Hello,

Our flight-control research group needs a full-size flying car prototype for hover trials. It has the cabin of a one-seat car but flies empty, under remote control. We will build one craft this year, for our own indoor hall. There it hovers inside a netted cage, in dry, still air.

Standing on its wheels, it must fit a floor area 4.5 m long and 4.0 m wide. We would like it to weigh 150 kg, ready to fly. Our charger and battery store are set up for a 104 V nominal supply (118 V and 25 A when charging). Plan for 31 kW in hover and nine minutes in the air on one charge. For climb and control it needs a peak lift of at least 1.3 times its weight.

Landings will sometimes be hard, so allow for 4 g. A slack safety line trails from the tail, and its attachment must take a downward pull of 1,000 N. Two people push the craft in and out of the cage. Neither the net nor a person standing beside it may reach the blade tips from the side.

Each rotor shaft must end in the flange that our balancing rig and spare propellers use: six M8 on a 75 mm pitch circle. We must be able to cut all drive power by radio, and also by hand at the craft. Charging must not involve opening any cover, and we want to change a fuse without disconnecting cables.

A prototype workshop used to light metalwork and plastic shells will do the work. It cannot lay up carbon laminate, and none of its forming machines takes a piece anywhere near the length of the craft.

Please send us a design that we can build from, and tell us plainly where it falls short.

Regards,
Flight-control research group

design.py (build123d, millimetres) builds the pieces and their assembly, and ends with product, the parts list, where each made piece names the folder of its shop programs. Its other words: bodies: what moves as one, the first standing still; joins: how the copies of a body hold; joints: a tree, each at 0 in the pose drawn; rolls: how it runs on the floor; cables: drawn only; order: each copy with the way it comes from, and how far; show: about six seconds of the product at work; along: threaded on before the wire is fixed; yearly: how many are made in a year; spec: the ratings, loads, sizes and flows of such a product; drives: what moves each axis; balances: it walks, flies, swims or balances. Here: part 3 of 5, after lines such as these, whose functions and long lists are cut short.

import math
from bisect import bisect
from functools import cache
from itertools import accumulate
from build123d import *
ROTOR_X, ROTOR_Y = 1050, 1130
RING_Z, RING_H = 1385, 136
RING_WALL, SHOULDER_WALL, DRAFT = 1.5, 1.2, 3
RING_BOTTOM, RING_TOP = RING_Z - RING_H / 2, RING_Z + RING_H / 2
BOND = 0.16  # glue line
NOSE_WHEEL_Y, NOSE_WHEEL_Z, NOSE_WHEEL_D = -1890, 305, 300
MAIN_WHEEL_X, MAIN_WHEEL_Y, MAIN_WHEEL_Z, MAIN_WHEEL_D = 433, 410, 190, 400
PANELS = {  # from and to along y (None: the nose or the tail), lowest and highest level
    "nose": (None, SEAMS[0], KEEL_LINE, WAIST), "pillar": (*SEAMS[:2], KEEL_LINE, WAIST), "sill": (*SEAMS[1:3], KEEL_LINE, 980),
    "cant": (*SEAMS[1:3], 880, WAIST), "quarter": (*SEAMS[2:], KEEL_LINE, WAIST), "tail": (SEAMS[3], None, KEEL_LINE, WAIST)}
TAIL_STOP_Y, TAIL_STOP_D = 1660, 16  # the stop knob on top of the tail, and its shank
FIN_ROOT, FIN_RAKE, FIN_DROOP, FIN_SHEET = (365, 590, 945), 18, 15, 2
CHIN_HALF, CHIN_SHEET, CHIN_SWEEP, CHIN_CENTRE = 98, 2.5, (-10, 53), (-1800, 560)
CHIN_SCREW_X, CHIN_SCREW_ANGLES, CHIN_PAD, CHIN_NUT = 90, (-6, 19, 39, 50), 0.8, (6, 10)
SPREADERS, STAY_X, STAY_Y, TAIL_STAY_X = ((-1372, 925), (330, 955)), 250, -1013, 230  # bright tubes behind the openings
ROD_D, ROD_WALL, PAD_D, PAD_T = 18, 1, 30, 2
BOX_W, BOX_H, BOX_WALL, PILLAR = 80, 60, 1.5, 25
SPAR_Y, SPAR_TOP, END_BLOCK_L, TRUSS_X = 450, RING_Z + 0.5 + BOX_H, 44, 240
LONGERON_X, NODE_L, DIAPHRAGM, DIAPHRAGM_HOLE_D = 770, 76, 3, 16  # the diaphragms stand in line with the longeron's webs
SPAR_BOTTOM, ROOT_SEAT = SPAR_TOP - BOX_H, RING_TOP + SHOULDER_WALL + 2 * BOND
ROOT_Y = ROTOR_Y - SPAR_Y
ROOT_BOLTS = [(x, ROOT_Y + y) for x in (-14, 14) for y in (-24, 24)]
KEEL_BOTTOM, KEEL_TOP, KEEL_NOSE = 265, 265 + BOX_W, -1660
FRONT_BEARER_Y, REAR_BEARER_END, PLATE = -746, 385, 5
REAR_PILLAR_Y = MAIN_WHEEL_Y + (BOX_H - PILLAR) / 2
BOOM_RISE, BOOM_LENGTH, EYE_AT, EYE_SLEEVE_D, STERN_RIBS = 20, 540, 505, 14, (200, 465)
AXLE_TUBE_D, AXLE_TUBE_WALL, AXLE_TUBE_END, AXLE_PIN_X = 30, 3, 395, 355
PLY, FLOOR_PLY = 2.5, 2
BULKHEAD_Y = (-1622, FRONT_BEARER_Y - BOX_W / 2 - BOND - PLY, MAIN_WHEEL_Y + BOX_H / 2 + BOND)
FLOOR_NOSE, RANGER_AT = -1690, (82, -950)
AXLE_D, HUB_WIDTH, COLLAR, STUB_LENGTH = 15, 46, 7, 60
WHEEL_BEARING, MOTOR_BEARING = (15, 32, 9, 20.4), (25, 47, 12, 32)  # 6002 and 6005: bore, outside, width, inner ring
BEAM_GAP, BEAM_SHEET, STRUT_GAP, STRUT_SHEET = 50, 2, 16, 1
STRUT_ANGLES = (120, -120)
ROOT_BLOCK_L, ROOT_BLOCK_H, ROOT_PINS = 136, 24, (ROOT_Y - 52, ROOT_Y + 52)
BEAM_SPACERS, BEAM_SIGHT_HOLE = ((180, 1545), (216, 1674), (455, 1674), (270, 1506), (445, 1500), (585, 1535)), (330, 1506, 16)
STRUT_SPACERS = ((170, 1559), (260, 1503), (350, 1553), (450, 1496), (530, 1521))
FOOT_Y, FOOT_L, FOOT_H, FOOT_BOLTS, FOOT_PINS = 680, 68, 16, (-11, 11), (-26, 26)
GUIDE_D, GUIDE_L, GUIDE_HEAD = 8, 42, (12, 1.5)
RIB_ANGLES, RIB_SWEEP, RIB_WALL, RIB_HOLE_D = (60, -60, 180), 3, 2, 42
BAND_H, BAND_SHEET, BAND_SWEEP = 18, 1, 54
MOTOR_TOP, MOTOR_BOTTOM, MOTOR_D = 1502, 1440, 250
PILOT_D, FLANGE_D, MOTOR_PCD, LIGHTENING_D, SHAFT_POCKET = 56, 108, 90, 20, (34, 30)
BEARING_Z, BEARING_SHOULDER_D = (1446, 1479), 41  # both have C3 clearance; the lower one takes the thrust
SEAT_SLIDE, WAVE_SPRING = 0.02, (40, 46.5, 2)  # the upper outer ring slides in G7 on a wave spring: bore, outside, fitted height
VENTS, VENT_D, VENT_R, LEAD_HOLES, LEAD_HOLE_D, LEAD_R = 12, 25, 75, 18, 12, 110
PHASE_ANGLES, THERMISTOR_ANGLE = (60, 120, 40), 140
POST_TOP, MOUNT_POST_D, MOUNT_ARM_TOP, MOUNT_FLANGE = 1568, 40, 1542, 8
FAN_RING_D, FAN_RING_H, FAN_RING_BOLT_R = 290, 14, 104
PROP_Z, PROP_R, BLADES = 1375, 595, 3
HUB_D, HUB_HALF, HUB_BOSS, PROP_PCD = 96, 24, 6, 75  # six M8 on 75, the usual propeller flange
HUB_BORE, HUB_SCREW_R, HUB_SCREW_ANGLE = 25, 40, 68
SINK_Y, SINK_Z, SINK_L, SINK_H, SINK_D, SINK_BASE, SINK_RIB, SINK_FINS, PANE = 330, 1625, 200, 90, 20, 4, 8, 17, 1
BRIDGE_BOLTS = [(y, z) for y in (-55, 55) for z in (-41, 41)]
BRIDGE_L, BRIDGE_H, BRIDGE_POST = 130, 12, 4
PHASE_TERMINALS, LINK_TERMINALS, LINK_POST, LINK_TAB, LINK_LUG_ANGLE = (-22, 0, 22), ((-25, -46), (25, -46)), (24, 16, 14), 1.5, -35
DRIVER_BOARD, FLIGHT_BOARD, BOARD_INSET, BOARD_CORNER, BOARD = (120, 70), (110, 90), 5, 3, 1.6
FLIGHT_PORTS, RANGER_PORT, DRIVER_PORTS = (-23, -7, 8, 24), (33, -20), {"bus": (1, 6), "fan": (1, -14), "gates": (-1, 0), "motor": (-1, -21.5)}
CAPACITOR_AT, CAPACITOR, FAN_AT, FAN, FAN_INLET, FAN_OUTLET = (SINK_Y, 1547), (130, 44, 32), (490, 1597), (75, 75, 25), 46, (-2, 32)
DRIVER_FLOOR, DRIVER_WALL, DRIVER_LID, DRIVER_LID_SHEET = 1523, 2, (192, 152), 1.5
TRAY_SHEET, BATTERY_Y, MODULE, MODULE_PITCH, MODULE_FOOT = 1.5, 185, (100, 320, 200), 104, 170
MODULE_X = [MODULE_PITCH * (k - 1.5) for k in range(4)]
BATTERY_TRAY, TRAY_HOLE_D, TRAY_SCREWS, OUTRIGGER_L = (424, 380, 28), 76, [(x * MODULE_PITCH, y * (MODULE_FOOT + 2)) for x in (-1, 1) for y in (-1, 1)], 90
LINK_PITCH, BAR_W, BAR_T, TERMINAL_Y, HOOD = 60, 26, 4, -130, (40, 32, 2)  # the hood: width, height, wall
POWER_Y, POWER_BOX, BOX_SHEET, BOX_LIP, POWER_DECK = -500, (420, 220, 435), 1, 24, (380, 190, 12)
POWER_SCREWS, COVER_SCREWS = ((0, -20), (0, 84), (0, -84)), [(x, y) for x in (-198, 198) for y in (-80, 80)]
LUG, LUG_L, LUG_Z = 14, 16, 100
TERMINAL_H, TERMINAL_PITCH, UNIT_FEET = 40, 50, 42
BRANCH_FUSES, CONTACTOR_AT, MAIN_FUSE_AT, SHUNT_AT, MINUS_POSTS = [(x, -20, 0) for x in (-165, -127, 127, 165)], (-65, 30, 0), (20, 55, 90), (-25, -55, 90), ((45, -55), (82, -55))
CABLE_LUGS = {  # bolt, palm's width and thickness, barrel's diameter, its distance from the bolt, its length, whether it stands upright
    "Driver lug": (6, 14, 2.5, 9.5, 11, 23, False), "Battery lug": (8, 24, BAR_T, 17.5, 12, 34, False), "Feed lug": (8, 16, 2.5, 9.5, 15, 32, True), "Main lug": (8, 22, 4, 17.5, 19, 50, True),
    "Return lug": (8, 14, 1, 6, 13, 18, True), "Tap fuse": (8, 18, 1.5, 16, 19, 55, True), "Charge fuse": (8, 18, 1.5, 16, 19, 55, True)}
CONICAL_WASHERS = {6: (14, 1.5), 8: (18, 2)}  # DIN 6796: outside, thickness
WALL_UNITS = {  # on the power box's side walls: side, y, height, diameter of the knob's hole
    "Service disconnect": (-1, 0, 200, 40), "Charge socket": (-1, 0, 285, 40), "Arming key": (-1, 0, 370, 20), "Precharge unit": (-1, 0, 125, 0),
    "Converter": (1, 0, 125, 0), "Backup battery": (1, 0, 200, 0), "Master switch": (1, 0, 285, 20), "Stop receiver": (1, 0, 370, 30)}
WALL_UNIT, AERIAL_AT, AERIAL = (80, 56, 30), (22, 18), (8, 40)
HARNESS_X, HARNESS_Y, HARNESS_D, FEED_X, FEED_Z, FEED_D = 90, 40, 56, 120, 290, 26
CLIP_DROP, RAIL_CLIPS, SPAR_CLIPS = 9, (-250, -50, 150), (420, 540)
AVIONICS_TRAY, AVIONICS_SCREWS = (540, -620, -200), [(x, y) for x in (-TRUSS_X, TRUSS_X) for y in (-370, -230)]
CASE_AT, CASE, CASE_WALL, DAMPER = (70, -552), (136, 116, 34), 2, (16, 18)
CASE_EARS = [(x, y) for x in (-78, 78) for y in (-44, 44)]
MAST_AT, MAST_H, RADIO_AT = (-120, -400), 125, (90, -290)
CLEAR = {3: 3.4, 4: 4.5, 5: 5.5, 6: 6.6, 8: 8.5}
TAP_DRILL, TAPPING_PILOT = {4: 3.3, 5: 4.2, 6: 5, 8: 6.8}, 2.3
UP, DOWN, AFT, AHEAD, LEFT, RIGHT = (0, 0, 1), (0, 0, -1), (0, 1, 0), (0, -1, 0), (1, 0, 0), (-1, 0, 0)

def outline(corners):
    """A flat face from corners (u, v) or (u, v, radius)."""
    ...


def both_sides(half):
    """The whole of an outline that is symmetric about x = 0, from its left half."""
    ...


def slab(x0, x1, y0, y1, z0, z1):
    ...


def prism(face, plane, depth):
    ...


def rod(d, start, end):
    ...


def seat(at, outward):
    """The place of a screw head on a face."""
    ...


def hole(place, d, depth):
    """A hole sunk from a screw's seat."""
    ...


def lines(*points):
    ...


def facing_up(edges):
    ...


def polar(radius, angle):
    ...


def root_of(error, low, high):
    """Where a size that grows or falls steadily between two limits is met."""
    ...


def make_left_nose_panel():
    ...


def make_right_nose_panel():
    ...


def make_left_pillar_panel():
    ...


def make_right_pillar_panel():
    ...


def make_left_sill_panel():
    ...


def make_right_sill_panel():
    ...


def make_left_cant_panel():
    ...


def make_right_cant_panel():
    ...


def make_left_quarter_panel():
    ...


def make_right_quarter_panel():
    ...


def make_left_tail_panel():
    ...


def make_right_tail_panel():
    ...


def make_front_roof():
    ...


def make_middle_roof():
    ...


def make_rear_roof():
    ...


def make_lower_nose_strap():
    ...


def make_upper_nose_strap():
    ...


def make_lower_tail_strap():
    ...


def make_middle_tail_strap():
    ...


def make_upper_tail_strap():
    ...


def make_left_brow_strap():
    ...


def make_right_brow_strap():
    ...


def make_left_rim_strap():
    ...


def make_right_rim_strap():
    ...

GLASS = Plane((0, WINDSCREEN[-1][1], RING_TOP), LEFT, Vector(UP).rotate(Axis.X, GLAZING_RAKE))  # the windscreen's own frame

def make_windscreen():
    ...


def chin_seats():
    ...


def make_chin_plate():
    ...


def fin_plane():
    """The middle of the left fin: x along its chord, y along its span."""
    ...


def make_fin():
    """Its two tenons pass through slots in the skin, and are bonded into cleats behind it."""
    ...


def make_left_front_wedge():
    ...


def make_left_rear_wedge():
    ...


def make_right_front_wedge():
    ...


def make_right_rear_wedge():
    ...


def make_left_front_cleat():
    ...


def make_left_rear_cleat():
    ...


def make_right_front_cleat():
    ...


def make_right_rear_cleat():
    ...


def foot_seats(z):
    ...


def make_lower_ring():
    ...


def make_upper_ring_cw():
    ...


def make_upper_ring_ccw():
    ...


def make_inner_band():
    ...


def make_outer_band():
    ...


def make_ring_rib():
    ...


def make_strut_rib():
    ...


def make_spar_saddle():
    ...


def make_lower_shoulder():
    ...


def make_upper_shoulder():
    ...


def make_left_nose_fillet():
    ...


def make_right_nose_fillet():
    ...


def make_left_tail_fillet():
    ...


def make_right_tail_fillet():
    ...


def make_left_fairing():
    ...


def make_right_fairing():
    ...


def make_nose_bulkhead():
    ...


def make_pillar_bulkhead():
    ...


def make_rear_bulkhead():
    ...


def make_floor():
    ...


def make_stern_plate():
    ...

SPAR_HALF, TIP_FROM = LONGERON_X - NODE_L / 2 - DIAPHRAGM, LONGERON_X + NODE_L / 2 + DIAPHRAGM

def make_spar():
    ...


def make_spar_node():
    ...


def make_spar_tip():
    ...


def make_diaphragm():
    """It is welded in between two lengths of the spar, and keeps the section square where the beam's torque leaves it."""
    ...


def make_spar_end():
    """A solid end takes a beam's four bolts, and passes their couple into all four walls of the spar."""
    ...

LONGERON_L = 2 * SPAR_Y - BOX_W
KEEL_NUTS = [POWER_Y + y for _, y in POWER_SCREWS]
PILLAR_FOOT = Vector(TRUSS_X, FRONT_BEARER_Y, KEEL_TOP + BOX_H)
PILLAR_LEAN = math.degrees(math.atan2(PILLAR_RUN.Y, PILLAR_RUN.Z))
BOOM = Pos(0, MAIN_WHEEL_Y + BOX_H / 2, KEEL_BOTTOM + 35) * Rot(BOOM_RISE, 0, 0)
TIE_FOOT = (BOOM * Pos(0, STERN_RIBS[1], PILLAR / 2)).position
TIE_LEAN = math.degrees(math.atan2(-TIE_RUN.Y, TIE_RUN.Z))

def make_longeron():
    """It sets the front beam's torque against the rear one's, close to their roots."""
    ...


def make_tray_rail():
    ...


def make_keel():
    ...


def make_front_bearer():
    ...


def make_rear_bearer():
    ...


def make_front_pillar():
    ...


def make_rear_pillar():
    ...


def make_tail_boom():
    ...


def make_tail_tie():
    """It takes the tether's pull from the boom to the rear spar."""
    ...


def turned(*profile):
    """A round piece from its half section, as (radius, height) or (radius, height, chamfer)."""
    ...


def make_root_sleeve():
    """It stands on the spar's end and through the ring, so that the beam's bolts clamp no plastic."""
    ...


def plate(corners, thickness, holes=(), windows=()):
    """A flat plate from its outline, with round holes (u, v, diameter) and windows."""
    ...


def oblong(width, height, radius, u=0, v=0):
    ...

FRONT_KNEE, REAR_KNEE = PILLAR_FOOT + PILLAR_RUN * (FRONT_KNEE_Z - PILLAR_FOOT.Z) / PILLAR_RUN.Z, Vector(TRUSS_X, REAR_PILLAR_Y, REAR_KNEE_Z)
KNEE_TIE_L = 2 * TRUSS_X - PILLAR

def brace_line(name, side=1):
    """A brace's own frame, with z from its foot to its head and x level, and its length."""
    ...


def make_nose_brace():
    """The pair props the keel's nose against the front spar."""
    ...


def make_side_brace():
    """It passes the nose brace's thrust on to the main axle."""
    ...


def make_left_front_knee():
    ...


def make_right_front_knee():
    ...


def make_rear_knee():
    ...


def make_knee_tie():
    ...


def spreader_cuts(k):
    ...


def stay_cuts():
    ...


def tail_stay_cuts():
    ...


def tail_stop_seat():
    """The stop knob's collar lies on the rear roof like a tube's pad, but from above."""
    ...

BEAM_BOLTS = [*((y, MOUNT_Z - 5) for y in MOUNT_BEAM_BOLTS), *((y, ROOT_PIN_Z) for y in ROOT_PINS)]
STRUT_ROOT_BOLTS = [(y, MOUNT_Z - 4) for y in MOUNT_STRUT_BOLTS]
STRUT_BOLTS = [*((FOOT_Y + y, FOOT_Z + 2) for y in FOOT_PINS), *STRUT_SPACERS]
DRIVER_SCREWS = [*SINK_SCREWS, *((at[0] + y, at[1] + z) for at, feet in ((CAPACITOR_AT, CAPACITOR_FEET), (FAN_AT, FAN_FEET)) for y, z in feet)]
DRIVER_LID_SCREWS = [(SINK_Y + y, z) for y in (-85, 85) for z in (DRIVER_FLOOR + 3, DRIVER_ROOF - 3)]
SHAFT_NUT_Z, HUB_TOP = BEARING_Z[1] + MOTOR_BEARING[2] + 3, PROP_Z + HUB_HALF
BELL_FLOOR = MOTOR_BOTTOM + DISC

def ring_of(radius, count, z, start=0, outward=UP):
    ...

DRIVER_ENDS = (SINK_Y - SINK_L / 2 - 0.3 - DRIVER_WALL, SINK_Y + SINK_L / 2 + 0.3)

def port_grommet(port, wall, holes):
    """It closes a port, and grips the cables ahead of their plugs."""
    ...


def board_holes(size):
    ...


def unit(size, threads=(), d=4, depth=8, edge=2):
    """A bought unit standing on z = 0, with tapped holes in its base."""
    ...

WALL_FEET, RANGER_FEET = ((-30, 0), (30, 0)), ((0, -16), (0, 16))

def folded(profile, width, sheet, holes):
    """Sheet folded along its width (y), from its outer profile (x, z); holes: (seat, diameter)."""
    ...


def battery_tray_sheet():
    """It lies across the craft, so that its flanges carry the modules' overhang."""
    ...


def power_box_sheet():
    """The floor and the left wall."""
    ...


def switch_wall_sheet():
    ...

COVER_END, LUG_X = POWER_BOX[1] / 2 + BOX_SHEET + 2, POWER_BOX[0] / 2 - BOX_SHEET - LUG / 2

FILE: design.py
def power_cover_sheet(rear):
    """Half of the top and one end, drawn upside down and across: its x points to that end. All cables pass the rear one, so that the front one lifts off to change a fuse."""
    half, high = COVER_END, POWER_BOX[2]
    holes = [*((seat((y, x, 0), DOWN), CLEAR[4]) for x, y in COVER_SCREWS if y > 0), *((seat((half, x, high + BOX_SHEET - LUG_Z), LEFT), CLEAR[4]) for x in (-LUG_X, LUG_X)),
             *((seat((HARNESS_Y, x, 0), DOWN), HARNESS_D) for x in (-HARNESS_X, HARNESS_X) * rear),
             *((seat((half, x, high + BOX_SHEET - FEED_Z), LEFT), FEED_D) for x in (-FEED_X, FEED_X) * rear)]
    return ((0.5, 0), (half, 0), (half, high)), POWER_BOX[0], BOX_SHEET, holes


def make_battery_tray():
    return folded(*battery_tray_sheet())


def make_power_box():
    return folded(*power_box_sheet())


def make_switch_wall():
    return folded(*switch_wall_sheet())


def make_front_cover():
    return folded(*power_cover_sheet(rear=False))


def make_rear_cover():
    return folded(*power_cover_sheet(rear=True))


@cache
def make_cover_lug():
    with BuildPart() as part:
        Box(LUG, LUG, LUG_L, align=(Align.CENTER, Align.CENTER, Align.MAX))
        Hole(2)
    return part.solid()


@cache
def grommet(hole_d, sheet=BOX_SHEET, wall=4):
    """Its flange lies on z = 0, and its lip behind the sheet."""
    r, back = hole_d / 2, -sheet
    return turned((r - wall, back - 3, 0.5), (r - 1, back - 3), (r + 1, back), (r, back), (r, 0), (r + 3, 0), (r + 3, 2.5, 1), (r - wall, 2.5, 1))


@cache
def make_cable_clip():
    """It hangs from z = 0, and holds a pair of cables that run along y."""
    with BuildPart() as part:
        Box(28, 28, 3, align=(Align.CENTER, Align.CENTER, Align.MAX))
        with BuildSketch(Plane.XZ):
            with Locations((0, -CLIP_DROP)):
                SlotOverall(26, 14)
                SlotOverall(23, 11, mode=Mode.SUBTRACT)
        extrude(amount=2.5, both=True)
    return part.solid()


MODULE_TERMINALS = [(side * (MODULE_PITCH - LINK_PITCH) / 2, TERMINAL_Y) for side in (-1, 1)]
MODULE_TOP = MODULE[2] + 10


@cache
def make_battery_module():
    with BuildPart() as part:
        add(unit(MODULE, edge=6))
        add(slab(-20, 20, -MODULE_FOOT - 10, MODULE_FOOT + 10, 0, 8))
        for y in (-MODULE_FOOT, MODULE_FOOT):
            hole(Pos(0, y, 8), CLEAR[6], 8)
        for at in MODULE_TERMINALS:
            add(rod(22, (*at, MODULE[2]), (*at, MODULE_TOP)))
            hole(Pos(*at, MODULE_TOP), 8, 16)
        hole(Pos(0, TERMINAL_Y, MODULE[2]), 4, 10)
    return part.solid()


@cache
def make_left_terminal_hood():
    """It covers the terminals of two modules, with a barrier between each one's poles, and is open toward the other hood. A notch in its front drops over the battery lug's barrel."""
    (width, high, wall), inner, outer = HOOD, 0.5 - MODULE_PITCH, MODULE_PITCH - 8
    barrel, lug = CABLE_LUGS["Battery lug"][3] + 1.5, MODULE_PITCH / 2 + MODULE_TERMINALS[1][0]
    with BuildPart() as part:
        add(slab(inner, outer, -width / 2, width / 2, 0, high))
        fillet(part.edges().group_by(Axis.Z)[-1].filter_by(Axis.X), wall)
        add(slab(inner, outer - wall, wall - width / 2, width / 2 - wall, 0, high - wall), mode=Mode.SUBTRACT)
        for x in (-MODULE_PITCH / 2, MODULE_PITCH / 2):
            add(slab(x - 5, x + 5, wall - width / 2, width / 2 - wall, 0, high))
            hole(Pos(x, 0, high), CLEAR[4], high)
        with BuildSketch(Plane.XZ):
            with Locations((lug, 0)):
                SlotOverall(2 * (MODULE_TOP - MODULE[2] + barrel), barrel, rotation=90)
        extrude(amount=width / 2, mode=Mode.SUBTRACT)
    return part.solid()


def make_right_terminal_hood():
    return mirror(make_left_terminal_hood(), Plane.YZ)


def on_deck(x, y, angle):
    return Pos(x, y) * Rot(0, 0, angle)


def deck_points(at, reach):
    return [tuple((on_deck(*at) * Pos(0, y)).position)[:2] for y in (-reach, reach)]


DECK_UNITS = [*BRANCH_FUSES, CONTACTOR_AT, MAIN_FUSE_AT, SHUNT_AT]
DECK_SCREWS = [point for at in DECK_UNITS for point in deck_points(at, UNIT_FEET)]
TERMINALS = ((0, -TERMINAL_PITCH / 2), (0, TERMINAL_PITCH / 2))

def make_power_deck():
    side, end = POWER_DECK[0] / 2, POWER_DECK[1] / 2
    corners = both_sides(((20, -end, 6), (40, 20 - end, 8), (side, 20 - end, 6), (side, 35, 6), (100, 35, 8), (100, end, 6)))
    return plate(corners, POWER_DECK[2], [*((*at, CLEAR[5]) for at in POWER_SCREWS), *((*at, 5) for at in (*DECK_SCREWS, *MINUS_POSTS))])


@cache
def terminal_unit(width):
    """A fuse in its holder, a contactor or a current sensor, with two M8 terminals and two feet."""
    with BuildPart() as part:
        add(unit((width, TERMINAL_PITCH + 22, TERMINAL_H - 6)))
        add(slab(-10, 10, -UNIT_FEET - 7, UNIT_FEET + 7, 0, 5))
        for at in TERMINALS:
            add(rod(18, (*at, 0), (*at, TERMINAL_H)))
            hole(Pos(*at, TERMINAL_H), 8, 18)
        for y in (-UNIT_FEET, UNIT_FEET):
            hole(Pos(0, y, 5), CLEAR[5], 5)
    return part.solid()


@cache
def make_insulator():
    return turned((0, -10), (2.5, -10, 0.5), (2.5, 0), (14, 0), (14, 12), (10, TERMINAL_H), (4, TERMINAL_H), (4, TERMINAL_H - 18), (0, TERMINAL_H - 18))


def busbar(holes):
    return plate(oblong(max(holes) - min(holes) + BAR_W, BAR_W, 5, (max(holes) + min(holes)) / 2), BAR_T, [(x, 0, CLEAR[8]) for x in holes])


PLUS_BAR, MINUS_BAR = [x for x, *_ in (*BRANCH_FUSES, CONTACTOR_AT)], [SHUNT_AT[0] + TERMINAL_PITCH / 2, *(x for x, _ in MINUS_POSTS)]


@cache
def make_link_bar():
    return busbar((0, LINK_PITCH))


def make_plus_bar():
    return busbar(PLUS_BAR)


def make_minus_bar():
    return busbar(MINUS_BAR)


def panel_switch(name):
    """It is screwed behind the wall, with its knob through a hole."""
    knob = WALL_UNITS[name][3] - 2
    with BuildPart() as part:
        add(unit(WALL_UNIT, WALL_FEET))
        add(rod(knob, (0, 0, 0), (0, 0, -8)))
        add(slab(-knob / 8, knob / 8, -knob * 0.45, knob * 0.45, -8 - knob / 2, -8))
    return part.solid()


def make_charge_socket():
    """Its contacts lie deep in narrow bores, out of a finger's reach."""
    with BuildPart() as part:
        add(unit(WALL_UNIT, WALL_FEET))
        add(rod(WALL_UNITS["Charge socket"][3] - 2, (0, 0, 0), (0, 0, -14)))
        for x, y, d in ((-8, 0, 8), (8, 0, 8), (0, 11, 4)):
            hole(seat((x, y, -14), DOWN), d, 24)
    return part.solid()


def make_stop_receiver():
    with BuildPart() as part:
        add(panel_switch("Stop receiver"))
        add(rod(AERIAL[0], (*AERIAL_AT, 0), (*AERIAL_AT, -AERIAL[1])))
    return part.solid()


def make_tail_stop():
    """Its collar is bonded round a hole in the rear roof, as no hand reaches a nut behind it."""
    shank, collar = TAIL_STOP_D / 2, PAD_D / 2
    return turned((0, -30), (shank, -30, 0.5), (shank, -PAD_T), (collar, -PAD_T), (collar, 6, 0.5), (9, 6), (9, 12), (20, 12, 1), (20, 24, 4), (0, 24))


def make_avionics_tray():
    width, front, back = AVIONICS_TRAY
    corners = both_sides(((width / 2 - 90, front, 20), (width / 2, front + 130, 20), (width / 2, back, 10)))
    holes = [*((*at, CLEAR[5]) for at in AVIONICS_SCREWS), *((CASE_AT[0] + x, CASE_AT[1] + y, 5.4) for x, y in CASE_EARS), (*MAST_AT, CLEAR[5]),
             *((RADIO_AT[0] + x, RADIO_AT[1], CLEAR[4]) for x, _ in WALL_FEET)]
    return plate(corners, TRAY_SHEET, holes, (oblong(200, 110, 20, -90, -290), oblong(270, 110, 20, 65, -425), oblong(110, 110, 20, -100, -540), oblong(110, 70, 15, *CASE_AT)))


LID_SCREWS, BOARD_POST, CASE_PORT = [(x, y * (CASE[1] / 2 - 5)) for x in (-25, 25) for y in (-1, 1)], 9, (68, 17, 16.5)  # the port: width, height, middle
CASE_ENDS = (CASE[0] / 2 - CASE_WALL, -CASE[0] / 2)


def make_flight_case():
    with BuildPart() as part:
        add(unit(CASE, edge=6))
        offset(amount=-CASE_WALL, openings=part.faces().sort_by(Axis.Z)[-1])
        for x, y in CASE_EARS:
            add(prism(outline(oblong(22, 14, 4, x - math.copysign(3, x), y)), Plane.XY, 3))
            hole(Pos(x, y, 3), CLEAR[4], 3)
        for points, top in ((board_holes(FLIGHT_BOARD), BOARD_POST), (LID_SCREWS, CASE[2])):
            for at in points:
                add(rod(7.5, (*at, 0), (*at, top)))
                hole(Pos(*at, top), TAPPING_PILOT, min(top, 12))
        for x in CASE_ENDS:
            add(prism(outline(oblong(*CASE_PORT[:2], 4, 0, CASE_PORT[2])), Plane.YZ.offset(x), CASE_WALL), mode=Mode.SUBTRACT)
    return part.solid()


@cache
def make_case_grommet():
    width, height, middle = CASE_PORT
    return port_grommet((width, height, 0, middle), CASE_WALL, [*((y, BOARD_POST + BOARD + 3, d) for y, d in zip(FLIGHT_PORTS, (6, 6, 7, 4))), (RANGER_PORT[1], 21, 4)])


def make_flight_lid():
    return plate(oblong(*CASE[:2], 6), CASE_WALL, [(*at, CLEAR[3]) for at in LID_SCREWS])


@cache
def make_damper():
    """A thin hollow barrel between two threaded ends; four carry the case at 23 Hz, under half the rotors' speed."""
    r, high = DAMPER[0] / 2, DAMPER[1]
    return turned((0, -6), (2, -6, 0.4), (2, 0), (r - 2, 0), (r - 2, 2), (r - 3, 3), (r, 7), (r, 11), (r - 3, 15), (r - 2, 16), (r - 2, high), (2, high), (2, high - 7),
                  (r - 4, high - 7), (r - 0.8, 10.7), (r - 0.8, 7.3), (r - 4, 3), (0, 3))


def make_antenna():
    return turned((0, 10), (2.5, 10), (2.5, 0), (14, 0), (14, 12, 4), (6, 12), (6, MAST_H - 20), (32, MAST_H - 20, 3), (32, MAST_H, 8), (0, MAST_H))


def make_tether_eye():
    with BuildPart() as part:
        add(turned((0, -40), (4, -40, 0.6), (4, 0), (10, 0), (10, 7, 2), (0, 7)))
        with Locations((0, 0, 19)):
            Torus(14, 4, rotation=(0, 90, 0))
    return part.solid()


# ---------------------------------------------------------------- standard fasteners
def hexagon(across, z, height):
    return prism(facing_up(lines(*(polar(across / math.sqrt(3), 60 * k) for k in range(7)))), Plane.XY.offset(z), height)


@cache
def screw(name):
    kind, size = name.split()
    d, length = map(float, size.strip("M").split("x"))
    head, high, key = {"ISO4762": ({3: 5.5, 4: 7, 5: 8.5, 6: 10, 8: 13}.get(d), d, 0.8 * d), "ISO7380": ({4: 7.6, 5: 9.5, 6: 10.5, 8: 14}.get(d), 0.55 * d, 0.6 * d), "TAPPING": (5.5, 2.4, 1.6)}[kind]
    crown = ((head / 2, high, 0.08 * d),) if kind == "ISO4762" else ((head / 2, 0.15 * high), (0.4 * head, 0.62 * high), (0.24 * head, high))
    with BuildPart() as part:
        add(turned((0, -length), (d / 2, -length, 0.1 * d), (d / 2, 0), (head / 2, 0), *crown, (0, high)))
        add(hexagon(key, 0.45 * high, high), mode=Mode.SUBTRACT)
    return part.solid()


@cache
def nut(d, across, height, collar=0.0):
    with BuildPart() as part:
        add(hexagon(across, 0, height))
        if collar:
            add(rod(0.93 * across, (0, 0, height), (0, 0, height + collar)))
        hole(Pos(0, 0, height + collar), d, height + collar)
    return part.solid()


@cache
def clinch_nut(d, shank, body, height):
    return turned((d / 2, -0.9), (shank / 2, -0.9), (shank / 2, 0), (body / 2, 0), (body / 2, height), (d / 2, height))


@cache
def bush(d, outside, length):
    return turned((d / 2, -length), (outside / 2, -length), (outside / 2, 0), (d / 2, 0))


# ---------------------------------------------------------------- where the copies lie, in the craft's frame
PITCH = root_of(lambda a: Vector(0, MAIN_WHEEL_Y - NOSE_WHEEL_Y, MAIN_WHEEL_Z - NOSE_WHEEL_Z).rotate(Axis.X, a).Z - (MAIN_WHEEL_D - NOSE_WHEEL_D) / 2, 0, 10)
STANCE = Pos(0, 0, MAIN_WHEEL_D / 2 - Vector(0, MAIN_WHEEL_Y, MAIN_WHEEL_Z).rotate(Axis.X, PITCH).Z) * Rot(PITCH, 0, 0)  # on its wheels the craft stands nose down
ROTORS = ("front left rotor", "front right rotor", "rear right rotor", "rear left rotor")  # the first and the third turn clockwise
CORNERS = ((1, -1), (-1, -1), (-1, 1), (1, 1))
ARMS = [Pos(x * ROTOR_X, y * ROTOR_Y) * Rot(0, 0, 90 + 90 * y) for x, y in CORNERS]
SPAR_LINES = [Pos(0, y * SPAR_Y, SPAR_TOP - BOX_H / 2) * Rot(0, 0, -90 * x) for x, y in CORNERS]  # y runs out to each beam
WHEELS = [Location(Plane((0, NOSE_WHEEL_Y, NOSE_WHEEL_Z), UP, LEFT)), *(Location(Plane((side * MAIN_WHEEL_X, MAIN_WHEEL_Y, MAIN_WHEEL_Z), UP, (side, 0, 0))) for side in (1, -1))]
STRUTS = [Rot(0, 0, angle) for angle in STRUT_ANGLES]
HERE, FLIP, RING, SIDES = Location(), Rot(180, 0, 0), Pos(0, 0, RING_Z), (1, -1)
POWER = Pos(0, POWER_Y, KEEL_TOP)
POWER_TOP = POWER * Pos(0, 0, BOX_SHEET + POWER_DECK[2])
BATTERY = Pos(0, BATTERY_Y, KEEL_TOP + TRAY_SHEET)
AVIONICS = Pos(0, 0, SPAR_TOP + TRAY_SHEET)
FLIGHT = AVIONICS * Pos(*CASE_AT, DAMPER[1])


def upright(x):
    """A plate that is drawn as (y, z), with its first face at x."""
    return Plane.YZ.offset(x).location


def each(frames, places=(HERE,)):
    return [frame * place for frame in frames for place in places]


def spots(points, z=0.0, outward=UP):
    return [seat((*at, z), outward) for at in points]


def side_seats(points, x):
    return [seat((x, y, z), (x, 0, 0)) for y, z in points]


def wall_place(name):
    side, y, z, _ = WALL_UNITS[name]
    return POWER * Location(Plane((side * (POWER_BOX[0] / 2 - BOX_SHEET), y, z), AFT, (-side, 0, 0)))


def fin_places():
    left = fin_plane()
    image = lambda v: Vector(-v.X, v.Y, v.Z)
    return [plane.offset(-FIN_SHEET / 2).location for plane in (left, Plane(image(left.origin), image(left.x_dir), -image(left.z_dir)))]


RODS = {**{f"{name} spreader": upright(0) * Pos(*at) for name, at in zip(("Front", "Rear"), SPREADERS)},
        **{f"{name} {stay}": Pos(side * x, y) for stay, x, y in (("stay", STAY_X, STAY_Y), ("tail stay", TAIL_STAY_X, TIE_FOOT.Y)) for name, side in zip(("Left", "Right"), SIDES)}}


def pad_places():
    rods = zip(RODS.values(), (spreader_cuts(0), spreader_cuts(1), *[stay_cuts()] * 2, *[tail_stay_cuts()] * 2), (1, 1, *SIDES * 2))
    return [frame * seat((0, 0, z), Vector(-hand * a, -b, 1) * side) for frame, (*ends, faces), hand in rods for z, (a, b), side in zip(ends, faces, (-1, 1))]


LUGS = [seat((x * LUG_X, y * (COVER_END - BOX_SHEET), LUG_Z), (0, y, 0)) for x in SIDES for y in SIDES]
DRIVER = upright(-BEAM_GAP / 2)
SINK = DRIVER * Pos(SINK_Y, SINK_Z, PANE)
BRIDGE = SINK * Pos(0, 0, SINK_D)
LINK_SEATS = each(ARMS, [BRIDGE * Pos(*at, LINK_POST[2] + LINK_TAB) * Rot(0, 0, LINK_LUG_ANGLE) for at in LINK_TERMINALS])
BAND_PLACES = [RING * Rot(0, 0, 120 - BAND_SWEEP / 2 + 60 * k) for k in range(6)]
STRAPS = {"Lower nose strap": "nose", "Upper nose strap": "nose", "Lower tail strap": "tail", "Middle tail strap": "tail", "Upper tail strap": "tail"}
BEAM_FACE, STRUT_FACE = BEAM_GAP / 2 + BEAM_SHEET, STRUT_GAP / 2 + STRUT_SHEET
MODULES = [BATTERY * Pos(x, 0) for x in MODULE_X]
PLUS_Y = BRANCH_FUSES[0][1] + TERMINAL_PITCH / 2
BLADE_PLACES = [Pos(0, 0, PROP_Z) * Rot(0, 0, 120 * k) for k in range(BLADES)]
MOTOR_BEARINGS = each(ARMS, [Pos(0, 0, z) for z in BEARING_Z])
WHEEL_BEARINGS = each(WHEELS, [turn * Pos(0, 0, HUB_WIDTH / 2 - WHEEL_BEARING[2]) for turn in (HERE, FLIP)])
LOOSE_TERMINALS = [*(deck_points(at, TERMINAL_PITCH / 2)[0] for at in (*BRANCH_FUSES, MAIN_FUSE_AT)), deck_points(SHUNT_AT, TERMINAL_PITCH / 2)[1]]
BAR_TERMINALS = [*((x, PLUS_Y) for x in PLUS_BAR), *((CONTACTOR_AT[0] + x, MAIN_FUSE_AT[1]) for x in (0, LINK_PITCH)), *((x, SHUNT_AT[1]) for x in MINUS_BAR)]
DECK_SEATS = each([POWER_TOP], spots(LOOSE_TERMINALS, TERMINAL_H) + spots(BAR_TERMINALS, TERMINAL_H + BAR_T))
BATTERY_SEATS = each(MODULES, spots(MODULE_TERMINALS, MODULE_TOP))
RETURN_PAIR = (("Feed lug", 90), ("Feed lug", -90))
STACKS = {  # the lugs on the power deck's terminals, from the lowest up, and the way that each points
    **dict.fromkeys(range(4), (("Feed lug", -90),)), 4: (("Main lug", 0),), 5: (("Main lug", 180),), 10: (("Tap fuse", -90),), 11: (("Tap fuse", 180),),
    12: (("Charge fuse", 135), ("Tap fuse", -90)), 13: (("Return lug", 90), ("Return lug", -90)), 14: RETURN_PAIR, 15: RETURN_PAIR}
DECK_LUGS = [(name, k, layer) for k, stack in STACKS.items() for layer, (name, _) in enumerate(stack)]
POSTS = (12, 14, 15)  # the highest stacks take a longer bolt, so that every bolt has 12 of thread or more


def stack_top(k, layers=None):
    """The face on top of a terminal's lugs, or of the lowest so many."""
    return DECK_SEATS[k] * Pos(0, 0, sum(CABLE_LUGS[name][2] for name, _ in STACKS.get(k, ())[:layers]))


def lug_place(k, layer):
    return stack_top(k, layer) * Rot(0, 0, STACKS[k][layer][1])


def on_washers(places, d):
    return each(places, [Pos(0, 0, CONICAL_WASHERS[d][1])])


LINK_WASHERS = each(LINK_SEATS, [Pos(0, 0, CABLE_LUGS["Driver lug"][2])])
BATTERY_WASHERS = each(BATTERY_SEATS, [Pos(0, 0, BAR_T)])
PLACES = {
    **{f"{side} {panel} panel": [HERE] for side in ("Left", "Right") for panel in PANELS},
    **{f"{side} {piece}": [HERE] for side in ("Left", "Right") for piece in ("nose fillet", "tail fillet", "fairing", "brow strap", "rim strap")},
    **{name: [HERE] for name in ("Front roof", "Middle roof", "Rear roof", "Chin plate", *STRAPS)},
    "Windscreen": [GLASS.location],
    "Chin nut": each(chin_seats(), [Pos(0, 0, -CHIN_PAD - CHIN_SHEET - 2 * BOND)]),
    "Chin screw": chin_seats(),
    "Fin": fin_places(),
    **{f"{side} {end} {piece}": [frame * Pos(0, 0, FIN_SHEET / 2)] for side, frame in zip(("Left", "Right"), fin_places()) for end in ("front", "rear") for piece in ("wedge", "cleat")},
    "Lower ring": each(ARMS, [RING * FLIP]),
    "Upper ring CW": each(ARMS[::2], [RING]),
    "Upper ring CCW": each(ARMS[1::2], [RING]),
    "Ring rib": each(ARMS, [RING * Rot(0, 0, angle) for angle in RIB_ANGLES]),
    "Strut rib": each(ARMS, each([RING], STRUTS)),
    "Inner band": each(ARMS, BAND_PLACES),
    "Outer band": [arm * at for k, arm in enumerate(ARMS) for at in (BAND_PLACES[1:], BAND_PLACES[:-1])[k % 2]],  # none where the spar leaves
    "Foot insert": each(ARMS, foot_seats(RING_TOP - RING_WALL - BOND)),
    "Spar saddle": each(ARMS, [RING]),
    "Upper shoulder": [RING, RING * Rot(0, 0, 180)],
    "Lower shoulder": [RING * FLIP, RING * Rot(0, 180, 0)],
    **{f"{name} bulkhead": [Plane.XZ.offset(-y - PLY).location] for name, y in zip(("Nose", "Pillar", "Rear"), BULKHEAD_Y)},
    "Floor": [Pos(0, 0, KEEL_BOTTOM - BOND - FLOOR_PLY)],
    "Stern plate": [BOOM * Pos(0, 0, -PILLAR / 2 - BOND - FLOOR_PLY)],
    "Spar": each(SPAR_LINES[::3], [Pos(0, -SPAR_HALF)]),
    "Diaphragm": each(SPAR_LINES, [Pos(0, y) * Rot(-90, 0, 0) for y in (SPAR_HALF, TIP_FROM - DIAPHRAGM)]),
    "Spar node": each(SPAR_LINES, [Pos(0, SPAR_HALF + DIAPHRAGM)]),
    "Spar tip": each(SPAR_LINES, [Pos(0, TIP_FROM)]),
    "Spar end": each(ARMS, [Pos(0, ROOT_Y, SPAR_TOP - BOX_H / 2)]),
    "Root sleeve": each(ARMS, spots(ROOT_BOLTS, SPAR_TOP)),
    "Longeron": [Pos(side * LONGERON_X, -LONGERON_L / 2, SPAR_TOP - BOX_H / 2) for side in SIDES],
    "Tray rail": [Pos(side * TRUSS_X, -LONGERON_L / 2, SPAR_TOP - PILLAR / 2) for side in SIDES],
    **{name: [brace_line(key, side)[0].location for side in SIDES] for name, key in (("Nose brace", "nose"), ("Side brace", "side"), ("Rear knee", "rear knee"))},
    **{f"{name} front knee": [brace_line("front knee", side)[0].location] for name, side in zip(("Left", "Right"), SIDES)},
    "Knee tie": [upright(-KNEE_TIE_L / 2) * Pos(knee.Y, knee.Z) for knee in (FRONT_KNEE, REAR_KNEE)],
    "Keel": [Pos(0, KEEL_NOSE, KEEL_TOP - BOX_W / 2)],
    "Front bearer": [Pos(-TRUSS_X - PILLAR, FRONT_BEARER_Y, KEEL_TOP + BOX_H / 2) * Rot(0, 0, -90)],
    "Rear bearer": [Pos(REAR_BEARER_END, MAIN_WHEEL_Y, KEEL_TOP - BOX_W / 2) * Rot(0, 0, 90)],
    "Front pillar": [Pos(side * TRUSS_X, PILLAR_FOOT.Y, PILLAR_FOOT.Z) * Rot(90 - PILLAR_LEAN, 0, 0) for side in SIDES],
    "Rear pillar": [Pos(side * TRUSS_X, REAR_PILLAR_Y, KEEL_TOP) * Rot(90, 0, 0) for side in SIDES],
    "Tail boom": [BOOM],
    "Tail tie": [Pos(TIE_FOOT) * Rot(90 + TIE_LEAN, 0, 0)],
    "Stern rib": [BOOM * Pos(side * PILLAR / 2, along) * Rot(0, 0, -90 * side) for along in STERN_RIBS for side in SIDES],
    "Eye sleeve": [BOOM * Pos(0, EYE_AT, -PILLAR / 2)],
    "Fork plate": [upright(BOX_H / 2), upright(-BOX_H / 2 - PLATE)],
    "Axle hanger": [Pos(0, MAIN_WHEEL_Y) * upright(x) for x in (REAR_BEARER_END, -REAR_BEARER_END - PLATE)],
    "Axle web": [Plane.XZ.offset(-MAIN_WHEEL_Y - BEAM_SHEET / 2).location],
    "Axle tube": [WHEELS[1] * Pos(0, 0, -MAIN_WHEEL_X)],
    "Outrigger": [Pos(0, BATTERY_Y + y, KEEL_TOP - PILLAR / 2) * Rot(0, 0, math.copysign(90, -x)) * Pos(0, BOX_H / 2) for x, y in TRAY_SCREWS],
    "Rivet nut": [*spots([(0, y) for y in KEEL_NUTS], KEEL_TOP), *each([BATTERY], spots(TRAY_SCREWS, -TRAY_SHEET)), *spots(AVIONICS_SCREWS, SPAR_TOP)],
    **{name: [frame] for name, frame in RODS.items()},
    "Tube pad": pad_places(),
    "Stay bearer": [Pos(-STAY_X - PAD_D / 2, STAY_Y, KEEL_TOP + BOND + PILLAR / 2) * Rot(0, 0, -90)],
    "Tether eye": [BOOM * Pos(0, EYE_AT, -PILLAR / 2) * FLIP],
    "Eye nut": [BOOM * Pos(0, EYE_AT, PILLAR / 2)],

    "Stub axle": each(WHEELS[1:], [Pos(0, 0, AXLE_TUBE_END - MAIN_WHEEL_X)]),
    "Axle bolt": [seat((side * AXLE_PIN_X, MAIN_WHEEL_Y + AXLE_TUBE_D / 2, MAIN_WHEEL_Z), AFT) for side in SIDES],
    "Axle bolt nut": [seat((side * AXLE_PIN_X, MAIN_WHEEL_Y - AXLE_TUBE_D / 2, MAIN_WHEEL_Z), AHEAD) for side in SIDES],
    "Wheel nut": each(WHEELS[1:], [Pos(0, 0, HUB_WIDTH / 2 + COLLAR)]),
    "Nose axle": [WHEELS[0] * Pos(0, 0, -BOX_H / 2)],
    "Fork screw": each(WHEELS[:1], [turn * Pos(0, 0, BOX_H / 2 + PLATE) for turn in (HERE, FLIP)]),
    "Wheel collar": each([WHEELS[0] * FLIP, *WHEELS], [Pos(0, 0, HUB_WIDTH / 2)]),
    "Hub spacer": each(WHEELS, [Pos(0, 0, WHEEL_BEARING[2] - HUB_WIDTH / 2)]),
    "Wheel bearing inner": WHEEL_BEARINGS, "Wheel bearing outer": WHEEL_BEARINGS,
    "Nose wheel": WHEELS[:1], "Nose tyre": WHEELS[:1], "Main wheel": WHEELS[1:], "Main tyre": WHEELS[1:],

    "Window plate": each(ARMS, [upright(-BEAM_FACE)]),
    "Beam plate": each(ARMS, [upright(BEAM_GAP / 2)]),
    "Beam spacer": each(ARMS, [upright(-BEAM_GAP / 2) * Pos(*at) for at in BEAM_SPACERS]),
    "Spacer screw": each(ARMS, side_seats(BEAM_SPACERS, -BEAM_FACE) + side_seats(BEAM_SPACERS, BEAM_FACE)),
    "Beam screw": each(ARMS, side_seats(BEAM_BOLTS, -BEAM_FACE) + side_seats(BEAM_BOLTS, BEAM_FACE)),
    "Root block": each(ARMS, [Pos(0, ROOT_Y, ROOT_SEAT)]),
    "Root bolt": each(ARMS, spots(ROOT_BOLTS, ROOT_SEAT + ROOT_BLOCK_H)),
    "Strut plate": each(ARMS, each(STRUTS, [upright(-STRUT_FACE), upright(STRUT_GAP / 2)])),
    "Strut spacer": each(ARMS, each(STRUTS, [upright(-STRUT_GAP / 2) * Pos(*at) for at in STRUT_SPACERS])),
    "Strut foot": each(ARMS, each(STRUTS, [Pos(0, FOOT_Y, RING_TOP)])),
    "Strut root screw": each(ARMS, each(STRUTS, side_seats(STRUT_ROOT_BOLTS, -STRUT_FACE) + side_seats(STRUT_ROOT_BOLTS, STRUT_FACE))),
    "Strut screw": each(ARMS, each(STRUTS, side_seats(STRUT_BOLTS, -STRUT_FACE) + side_seats(STRUT_BOLTS, STRUT_FACE))),
    "Guide post": each(ARMS, foot_seats(RING_TOP)),
    "Foot screw": each(ARMS, foot_seats(RING_TOP + GUIDE_L)),
    "Motor mount": each(ARMS, [Pos(0, 0, MOTOR_TOP)]),
    "Motor bolt": each(ARMS, ring_of(MOTOR_PCD / 2, 6, MOTOR_TOP + MOUNT_FLANGE)),

    **{name: ARMS for name in ("Stator carrier", "Bearing housing", "Stator", "Rotor shaft", "Motor bell", "Magnet ring", "Cooling ring")},
    "Motor bearing inner": MOTOR_BEARINGS, "Motor bearing outer": MOTOR_BEARINGS,
    "Wave spring": each(ARMS, [Pos(0, 0, BEARING_Z[1] - WAVE_SPRING[2])]),
    "Bearing spacer": each(ARMS, [Pos(0, 0, BEARING_Z[0] + MOTOR_BEARING[2])]),
    "Shaft washer": each(ARMS, [Pos(0, 0, BEARING_Z[1] + MOTOR_BEARING[2])]),
    "Shaft nut": each(ARMS, [Pos(0, 0, SHAFT_NUT_Z)]),
    "Bell screw": each(ARMS, ring_of(PROP_PCD / 2, 6, BELL_FLOOR)),
    "Lead grommet": each(ARMS, [Pos(polar(LEAD_R, angle)) * Pos(0, 0, MOTOR_TOP) for angle in (*PHASE_ANGLES, THERMISTOR_ANGLE)]),
    "Bell nut": each(ARMS, ring_of(FAN_RING_BOLT_R, 3, BELL_FLOOR)),
    "Cooling ring screw": each(ARMS, ring_of(FAN_RING_BOLT_R, 3, MOTOR_BOTTOM - FAN_RING_H, 0, DOWN)),
    "Hub half": each(ARMS, [Pos(0, 0, PROP_Z) * turn for turn in (FLIP, HERE)]),
    "Blade CW": each(ARMS[::2], BLADE_PLACES),
    "Blade CCW": each(ARMS[1::2], BLADE_PLACES),
    "Hub screw": each(ARMS, ring_of(HUB_SCREW_R, BLADES, PROP_Z - HUB_HALF, HUB_SCREW_ANGLE, DOWN)),
    "Propeller bolt": each(ARMS, ring_of(PROP_PCD / 2, 6, PROP_Z - HUB_HALF, 30, DOWN)),

    "Sink pane": each(ARMS, [SINK * Pos(0, 0, -PANE)]),
    "Heat sink": each(ARMS, [SINK]),
    "Power bridge": each(ARMS, [BRIDGE]),
    "Bridge screw": each(ARMS, each([BRIDGE], spots(BRIDGE_BOLTS, 3))),
    "Driver board": each(ARMS, [BRIDGE * Pos(0, 0, BRIDGE_H)]),
    "Board screw": each(ARMS, each([BRIDGE], spots(board_holes(DRIVER_BOARD), BRIDGE_H + BOARD))),
    "Capacitor": each(ARMS, [DRIVER * Pos(*CAPACITOR_AT)]),
    "Fan": each(ARMS, [DRIVER * Pos(*FAN_AT)]),
    "Driver screw": each(ARMS, side_seats(DRIVER_SCREWS, -BEAM_FACE)),
    "Driver case": each(ARMS, [DRIVER]),
    **{f"{name} seal": each(ARMS, [DRIVER * upright(y)]) for name, y in zip(("Phase", "Feed"), DRIVER_ENDS)},
    "Driver lug": LINK_SEATS, "Link washer": LINK_WASHERS, "Link bolt": on_washers(LINK_WASHERS, 6),
    "Driver lid": each(ARMS, [upright(BEAM_FACE)]),
    "Driver lid screw": each(ARMS, side_seats(DRIVER_LID_SCREWS, BEAM_FACE + DRIVER_LID_SHEET)),

    "Battery tray": [Location(Plane((0, BATTERY_Y, KEEL_TOP), AFT, UP))],
    "Battery nut": each(MODULES, spots([(0, -MODULE_FOOT), (0, MODULE_FOOT)], -TRAY_SHEET, DOWN)),
    "Battery module": MODULES,
    "Battery screw": each(MODULES, spots([(0, -MODULE_FOOT), (0, MODULE_FOOT)], 8)),
    "Tray screw": [*each([BATTERY], spots(TRAY_SCREWS)), *each([AVIONICS], spots(AVIONICS_SCREWS))],
    "Link bar": [POWER_TOP * Pos(CONTACTOR_AT[0], MAIN_FUSE_AT[1], TERMINAL_H), *each(MODULES[:-1], spots(MODULE_TERMINALS[1:], MODULE_TOP))],
    "Battery lug": each(BATTERY_SEATS[::7], [Rot(0, 0, -90)]),
    "Battery bolt": on_washers(BATTERY_WASHERS, 8),
    **{f"{name} terminal hood": [BATTERY * Pos(side * MODULE_PITCH, TERMINAL_Y, MODULE[2])] for name, side in zip(("Left", "Right"), SIDES)},
    "Hood screw": each(MODULES, [Pos(0, TERMINAL_Y, MODULE[2] + HOOD[1])]),
    "Power box": [POWER], "Switch wall": [POWER],
    "Cover lug": each([POWER], LUGS),
    **{f"{name} cover": [POWER * Location(Plane((0, 0, POWER_BOX[2] + BOX_SHEET), end, DOWN))] for name, end in (("Front", AHEAD), ("Rear", AFT))},
    "Cover nut": each([POWER], spots(COVER_SCREWS, POWER_BOX[2] - BOX_SHEET, DOWN)),
    "Cover screw": each([POWER], spots(COVER_SCREWS, POWER_BOX[2] + BOX_SHEET) + each(LUGS, [Pos(0, 0, BOX_SHEET)])),
    "Harness grommet": each([POWER], spots([(side * HARNESS_X, HARNESS_Y) for side in SIDES], POWER_BOX[2] + BOX_SHEET)),
    "Feed grommet": [POWER * seat((x, COVER_END, FEED_Z), AFT) for x in (-FEED_X, FEED_X)],
    "Cable clip": [*(Pos(side * TRUSS_X, y, SPAR_TOP - PILLAR - BOND) for side in SIDES for y in RAIL_CLIPS),
                   *(Pos(side * x, -SPAR_Y, SPAR_BOTTOM - BOND) * Rot(0, 0, 90) for side in SIDES for x in SPAR_CLIPS)],
    "Power deck": [POWER * Pos(0, 0, BOX_SHEET)],
    "Deck screw": each([POWER_TOP], spots(POWER_SCREWS)),
    "Branch fuse": [POWER_TOP * on_deck(*at) for at in BRANCH_FUSES],

    **{name: [POWER_TOP * on_deck(*at)] for name, at in (("Contactor", CONTACTOR_AT), ("Main fuse", MAIN_FUSE_AT), ("Current sensor", SHUNT_AT))},
    "Insulator": each([POWER_TOP], spots(MINUS_POSTS)),
    "Unit screw": each([POWER_TOP], spots(DECK_SCREWS, 5)),
    "Plus bar": [POWER_TOP * Pos(0, PLUS_Y, TERMINAL_H)],
    "Minus bar": [POWER_TOP * Pos(0, SHUNT_AT[1], TERMINAL_H)],
    **{name: [lug_place(k, layer) for kind, k, layer in DECK_LUGS if kind == name] for name, *_ in DECK_LUGS},
    "Terminal washer": [*map(stack_top, range(len(DECK_SEATS))), *BATTERY_WASHERS],
    "Terminal bolt": on_washers([stack_top(k) for k in range(len(DECK_SEATS)) if k not in POSTS], 8),
    "Post bolt": on_washers(map(stack_top, POSTS), 8),
    **{name: [wall_place(name)] for name in WALL_UNITS},
    "Tail stop": [tail_stop_seat()],
    "Wall screw": each(map(wall_place, WALL_UNITS), spots(WALL_FEET, -BOX_SHEET, DOWN)),

    "Avionics tray": [Pos(0, 0, SPAR_TOP)],
    "Damper nut": each([FLIGHT], spots(CASE_EARS, -DAMPER[1] - TRAY_SHEET, DOWN)),
    "Damper": each([FLIGHT], spots(CASE_EARS, -DAMPER[1])),
    "Flight case": [FLIGHT],
    "Case grommet": each([FLIGHT], [upright(x) for x in CASE_ENDS]),
    "Case screw": each([FLIGHT], spots(CASE_EARS, 3)),
    "Flight board": [FLIGHT * Pos(0, 0, BOARD_POST)],
    "Flight board screw": each([FLIGHT], spots(board_holes(FLIGHT_BOARD), BOARD_POST + BOARD)),
    "Flight lid": [FLIGHT * Pos(0, 0, CASE[2])],
    "Lid screw": each([FLIGHT], spots(LID_SCREWS, CASE[2] + CASE_WALL)),
    "Antenna": [AVIONICS * Pos(*MAST_AT)],
    "Antenna screw": each([AVIONICS], spots([MAST_AT], -TRAY_SHEET, DOWN)),
    "Radio": [AVIONICS * Pos(*RADIO_AT)],
    "Radio screw": each([AVIONICS * Pos(*RADIO_AT)], spots(WALL_FEET, -TRAY_SHEET, DOWN)),
    "Range finder": [Pos(*RANGER_AT, KEEL_BOTTOM - BOND)],
    "Range finder screw": each([Pos(*RANGER_AT, KEEL_BOTTOM - BOND)], spots(RANGER_FEET, -FLOOR_PLY, DOWN))}
# Screws into metal go in with medium thread locker; terminal bolts take a conical washer instead.
SCREWS = {
    "Chin screw": "ISO7380 M4x12", "Axle bolt": "ISO4762 M6x40", "Fork screw": "ISO7380 M8x16", "Spacer screw": "ISO7380 M5x12", "Beam screw": "ISO7380 M8x16",
    "Root bolt": "ISO4762 M8x50", "Strut root screw": "ISO7380 M6x8", "Strut screw": "ISO7380 M4x8", "Foot screw": "ISO7380 M5x50", "Motor bolt": "ISO4762 M8x20", "Bell screw": "ISO4762 M5x12",
    "Cooling ring screw": "ISO4762 M4x20", "Hub screw": "ISO4762 M5x40", "Propeller bolt": "ISO4762 M8x60", "Bridge screw": "ISO4762 M4x12", "Board screw": "ISO4762 M3x8", "Driver screw": "ISO7380 M4x12",
    "Link bolt": "ISO4762 M6x16", "Driver lid screw": "TAPPING 2.9x13", "Battery screw": "ISO4762 M6x16", "Tray screw": "ISO7380 M5x12", "Battery bolt": "ISO4762 M8x20", "Hood screw": "ISO4762 M4x40", "Cover screw": "ISO7380 M4x6",
    "Deck screw": "ISO4762 M5x25", "Unit screw": "ISO4762 M5x16", "Terminal bolt": "ISO4762 M8x20", "Post bolt": "ISO4762 M8x25", "Wall screw": "ISO7380 M4x8", "Case screw": "ISO7380 M4x8",
    "Flight board screw": "TAPPING 2.9x9.5", "Lid screw": "TAPPING 2.9x9.5", "Antenna screw": "ISO7380 M5x10", "Radio screw": "ISO7380 M4x8", "Range finder screw": "ISO4762 M3x8"}


if __name__ == "__main__":
    assembly = Compound(children=[
        *[STANCE * at * make_left_nose_panel() for at in PLACES["Left nose panel"]],  # Left nose panel
        *[STANCE * at * make_left_pillar_panel() for at in PLACES["Left pillar panel"]],  # Left pillar panel
        *[STANCE * at * make_left_sill_panel() for at in PLACES["Left sill panel"]],  # Left sill panel
        *[STANCE * at * make_left_cant_panel() for at in PLACES["Left cant panel"]],  # Left cant panel
        *[STANCE * at * make_left_quarter_panel() for at in PLACES["Left quarter panel"]],  # Left quarter panel
        *[STANCE * at * make_left_tail_panel() for at in PLACES["Left tail panel"]],  # Left tail panel
        *[STANCE * at * make_right_nose_panel() for at in PLACES["Right nose panel"]],  # Right nose panel
        *[STANCE * at * make_right_pillar_panel() for at in PLACES["Right pillar panel"]],  # Right pillar panel
        *[STANCE * at * make_right_sill_panel() for at in PLACES["Right sill panel"]],  # Right sill panel
        *[STANCE * at * make_right_cant_panel() for at in PLACES["Right cant panel"]],  # Right cant panel
        *[STANCE * at * make_right_quarter_panel() for at in PLACES["Right quarter panel"]],  # Right quarter panel
        *[STANCE * at * make_right_tail_panel() for at in PLACES["Right tail panel"]],  # Right tail panel
        *[STANCE * at * make_left_nose_fillet() for at in PLACES["Left nose fillet"]],  # Left nose fillet
        *[STANCE * at * make_left_tail_fillet() for at in PLACES["Left tail fillet"]],  # Left tail fillet
        *[STANCE * at * make_left_fairing() for at in PLACES["Left fairing"]],  # Left fairing
        *[STANCE * at * make_right_nose_fillet() for at in PLACES["Right nose fillet"]],  # Right nose fillet
        *[STANCE * at * make_right_tail_fillet() for at in PLACES["Right tail fillet"]],  # Right tail fillet
        *[STANCE * at * make_right_fairing() for at in PLACES["Right fairing"]],  # Right fairing
        *[STANCE * at * make_front_roof() for at in PLACES["Front roof"]],  # Front roof
        *[STANCE * at * make_middle_roof() for at in PLACES["Middle roof"]],  # Middle roof
        *[STANCE * at * make_rear_roof() for at in PLACES["Rear roof"]],  # Rear roof
        *[STANCE * at * make_lower_nose_strap() for at in PLACES["Lower nose strap"]],  # Lower nose strap
        *[STANCE * at * make_upper_nose_strap() for at in PLACES["Upper nose strap"]],  # Upper nose strap
        *[STANCE * at * make_lower_tail_strap() for at in PLACES["Lower tail strap"]],  # Lower tail strap
        *[STANCE * at * make_middle_tail_strap() for at in PLACES["Middle tail strap"]],  # Middle tail strap
        *[STANCE * at * make_upper_tail_strap() for at in PLACES["Upper tail strap"]],  # Upper tail strap
        *[STANCE * at * make_left_brow_strap() for at in PLACES["Left brow strap"]],  # Left brow strap
        *[STANCE * at * make_right_brow_strap() for at in PLACES["Right brow strap"]],  # Right brow strap
        *[STANCE * at * make_left_rim_strap() for at in PLACES["Left rim strap"]],  # Left rim strap
        *[STANCE * at * make_right_rim_strap() for at in PLACES["Right rim strap"]],  # Right rim strap
        *[STANCE * at * make_chin_plate() for at in PLACES["Chin plate"]],  # Chin plate
        *[STANCE * at * make_windscreen() for at in PLACES["Windscreen"]],  # Windscreen
        *[STANCE * at * bush(4, *CHIN_NUT) for at in PLACES["Chin nut"]],  # Chin nut
        *[STANCE * at * screw(SCREWS["Chin screw"]) for at in PLACES["Chin screw"]],  # Chin screw
        *[STANCE * at * make_fin() for at in PLACES["Fin"]],  # Fin
        *[STANCE * at * make_left_front_wedge() for at in PLACES["Left front wedge"]],  # Left front wedge
        *[STANCE * at * make_left_front_cleat() for at in PLACES["Left front cleat"]],  # Left front cleat
        *[STANCE * at * make_left_rear_wedge() for at in PLACES["Left rear wedge"]],  # Left rear wedge
        *[STANCE * at * make_left_rear_cleat() for at in PLACES["Left rear cleat"]],  # Left rear cleat
        *[STANCE * at * make_right_front_wedge() for at in PLACES["Right front wedge"]],  # Right front wedge
        *[STANCE * at * make_right_front_cleat() for at in PLACES["Right front cleat"]],  # Right front cleat
        *[STANCE * at * make_right_rear_wedge() for at in PLACES["Right rear wedge"]],  # Right rear wedge
        *[STANCE * at * make_right_rear_cleat() for at in PLACES["Right rear cleat"]],  # Right rear cleat
        *[STANCE * at * make_lower_ring() for at in PLACES["Lower ring"]],  # Lower ring
        *[STANCE * at * make_upper_ring_cw() for at in PLACES["Upper ring CW"]],  # Upper ring CW
        *[STANCE * at * make_upper_ring_ccw() for at in PLACES["Upper ring CCW"]],  # Upper ring CCW
        *[STANCE * at * make_ring_rib() for at in PLACES["Ring rib"]],  # Ring rib
        *[STANCE * at * make_strut_rib() for at in PLACES["Strut rib"]],  # Strut rib
        *[STANCE * at * make_inner_band() for at in PLACES["Inner band"]],  # Inner band
        *[STANCE * at * make_outer_band() for at in PLACES["Outer band"]],  # Outer band
        *[STANCE * at * bush(5, 6, 8) for at in PLACES["Foot insert"]],  # Foot insert
        *[STANCE * at * make_spar_saddle() for at in PLACES["Spar saddle"]],  # Spar saddle
        *[STANCE * at * make_upper_shoulder() for at in PLACES["Upper shoulder"]],  # Upper shoulder
        *[STANCE * at * make_lower_shoulder() for at in PLACES["Lower shoulder"]],  # Lower shoulder
        *[STANCE * at * make_nose_bulkhead() for at in PLACES["Nose bulkhead"]],  # Nose bulkhead
        *[STANCE * at * make_pillar_bulkhead() for at in PLACES["Pillar bulkhead"]],  # Pillar bulkhead
        *[STANCE * at * make_rear_bulkhead() for at in PLACES["Rear bulkhead"]],  # Rear bulkhead
        *[STANCE * at * make_floor() for at in PLACES["Floor"]],  # Floor
        *[STANCE * at * make_stern_plate() for at in PLACES["Stern plate"]],  # Stern plate
        *[STANCE * at * make_spar() for at in PLACES["Spar"]],  # Spar
        *[STANCE * at * make_diaphragm() for at in PLACES["Diaphragm"]],  # Diaphragm
        *[STANCE * at * make_spar_node() for at in PLACES["Spar node"]],  # Spar node
        *[STANCE * at * make_spar_tip() for at in PLACES["Spar tip"]],  # Spar tip
        *[STANCE * at * make_spar_end() for at in PLACES["Spar end"]],  # Spar end
        *[STANCE * at * make_root_sleeve() for at in PLACES["Root sleeve"]],  # Root sleeve
        *[STANCE * at * make_longeron() for at in PLACES["Longeron"]],  # Longeron
        *[STANCE * at * make_tray_rail() for at in PLACES["Tray rail"]],  # Tray rail
        *[STANCE * at * make_nose_brace() for at in PLACES["Nose brace"]],  # Nose brace
        *[STANCE * at * make_side_brace() for at in PLACES["Side brace"]],  # Side brace
        *[STANCE * at * make_left_front_knee() for at in PLACES["Left front knee"]],  # Left front knee
        *[STANCE * at * make_right_front_knee() for at in PLACES["Right front knee"]],  # Right front knee
        *[STANCE * at * make_rear_knee() for at in PLACES["Rear knee"]],  # Rear knee
        *[STANCE * at * make_knee_tie() for at in PLACES["Knee tie"]],  # Knee tie
        *[STANCE * at * make_keel() for at in PLACES["Keel"]],  # Keel
        *[STANCE * at * make_front_bearer() for at in PLACES["Front bearer"]],  # Front bearer
        *[STANCE * at * make_rear_bearer() for at in PLACES["Rear bearer"]],  # Rear bearer
        *[STANCE * at * make_front_pillar() for at in PLACES["Front pillar"]],  # Front pillar
        *[STANCE * at * make_rear_pillar() for at in PLACES["Rear pillar"]],  # Rear pillar
        *[STANCE * at * make_tail_boom() for at in PLACES["Tail boom"]],  # Tail boom
        *[STANCE * at * make_tail_tie() for at in PLACES["Tail tie"]],  # Tail tie
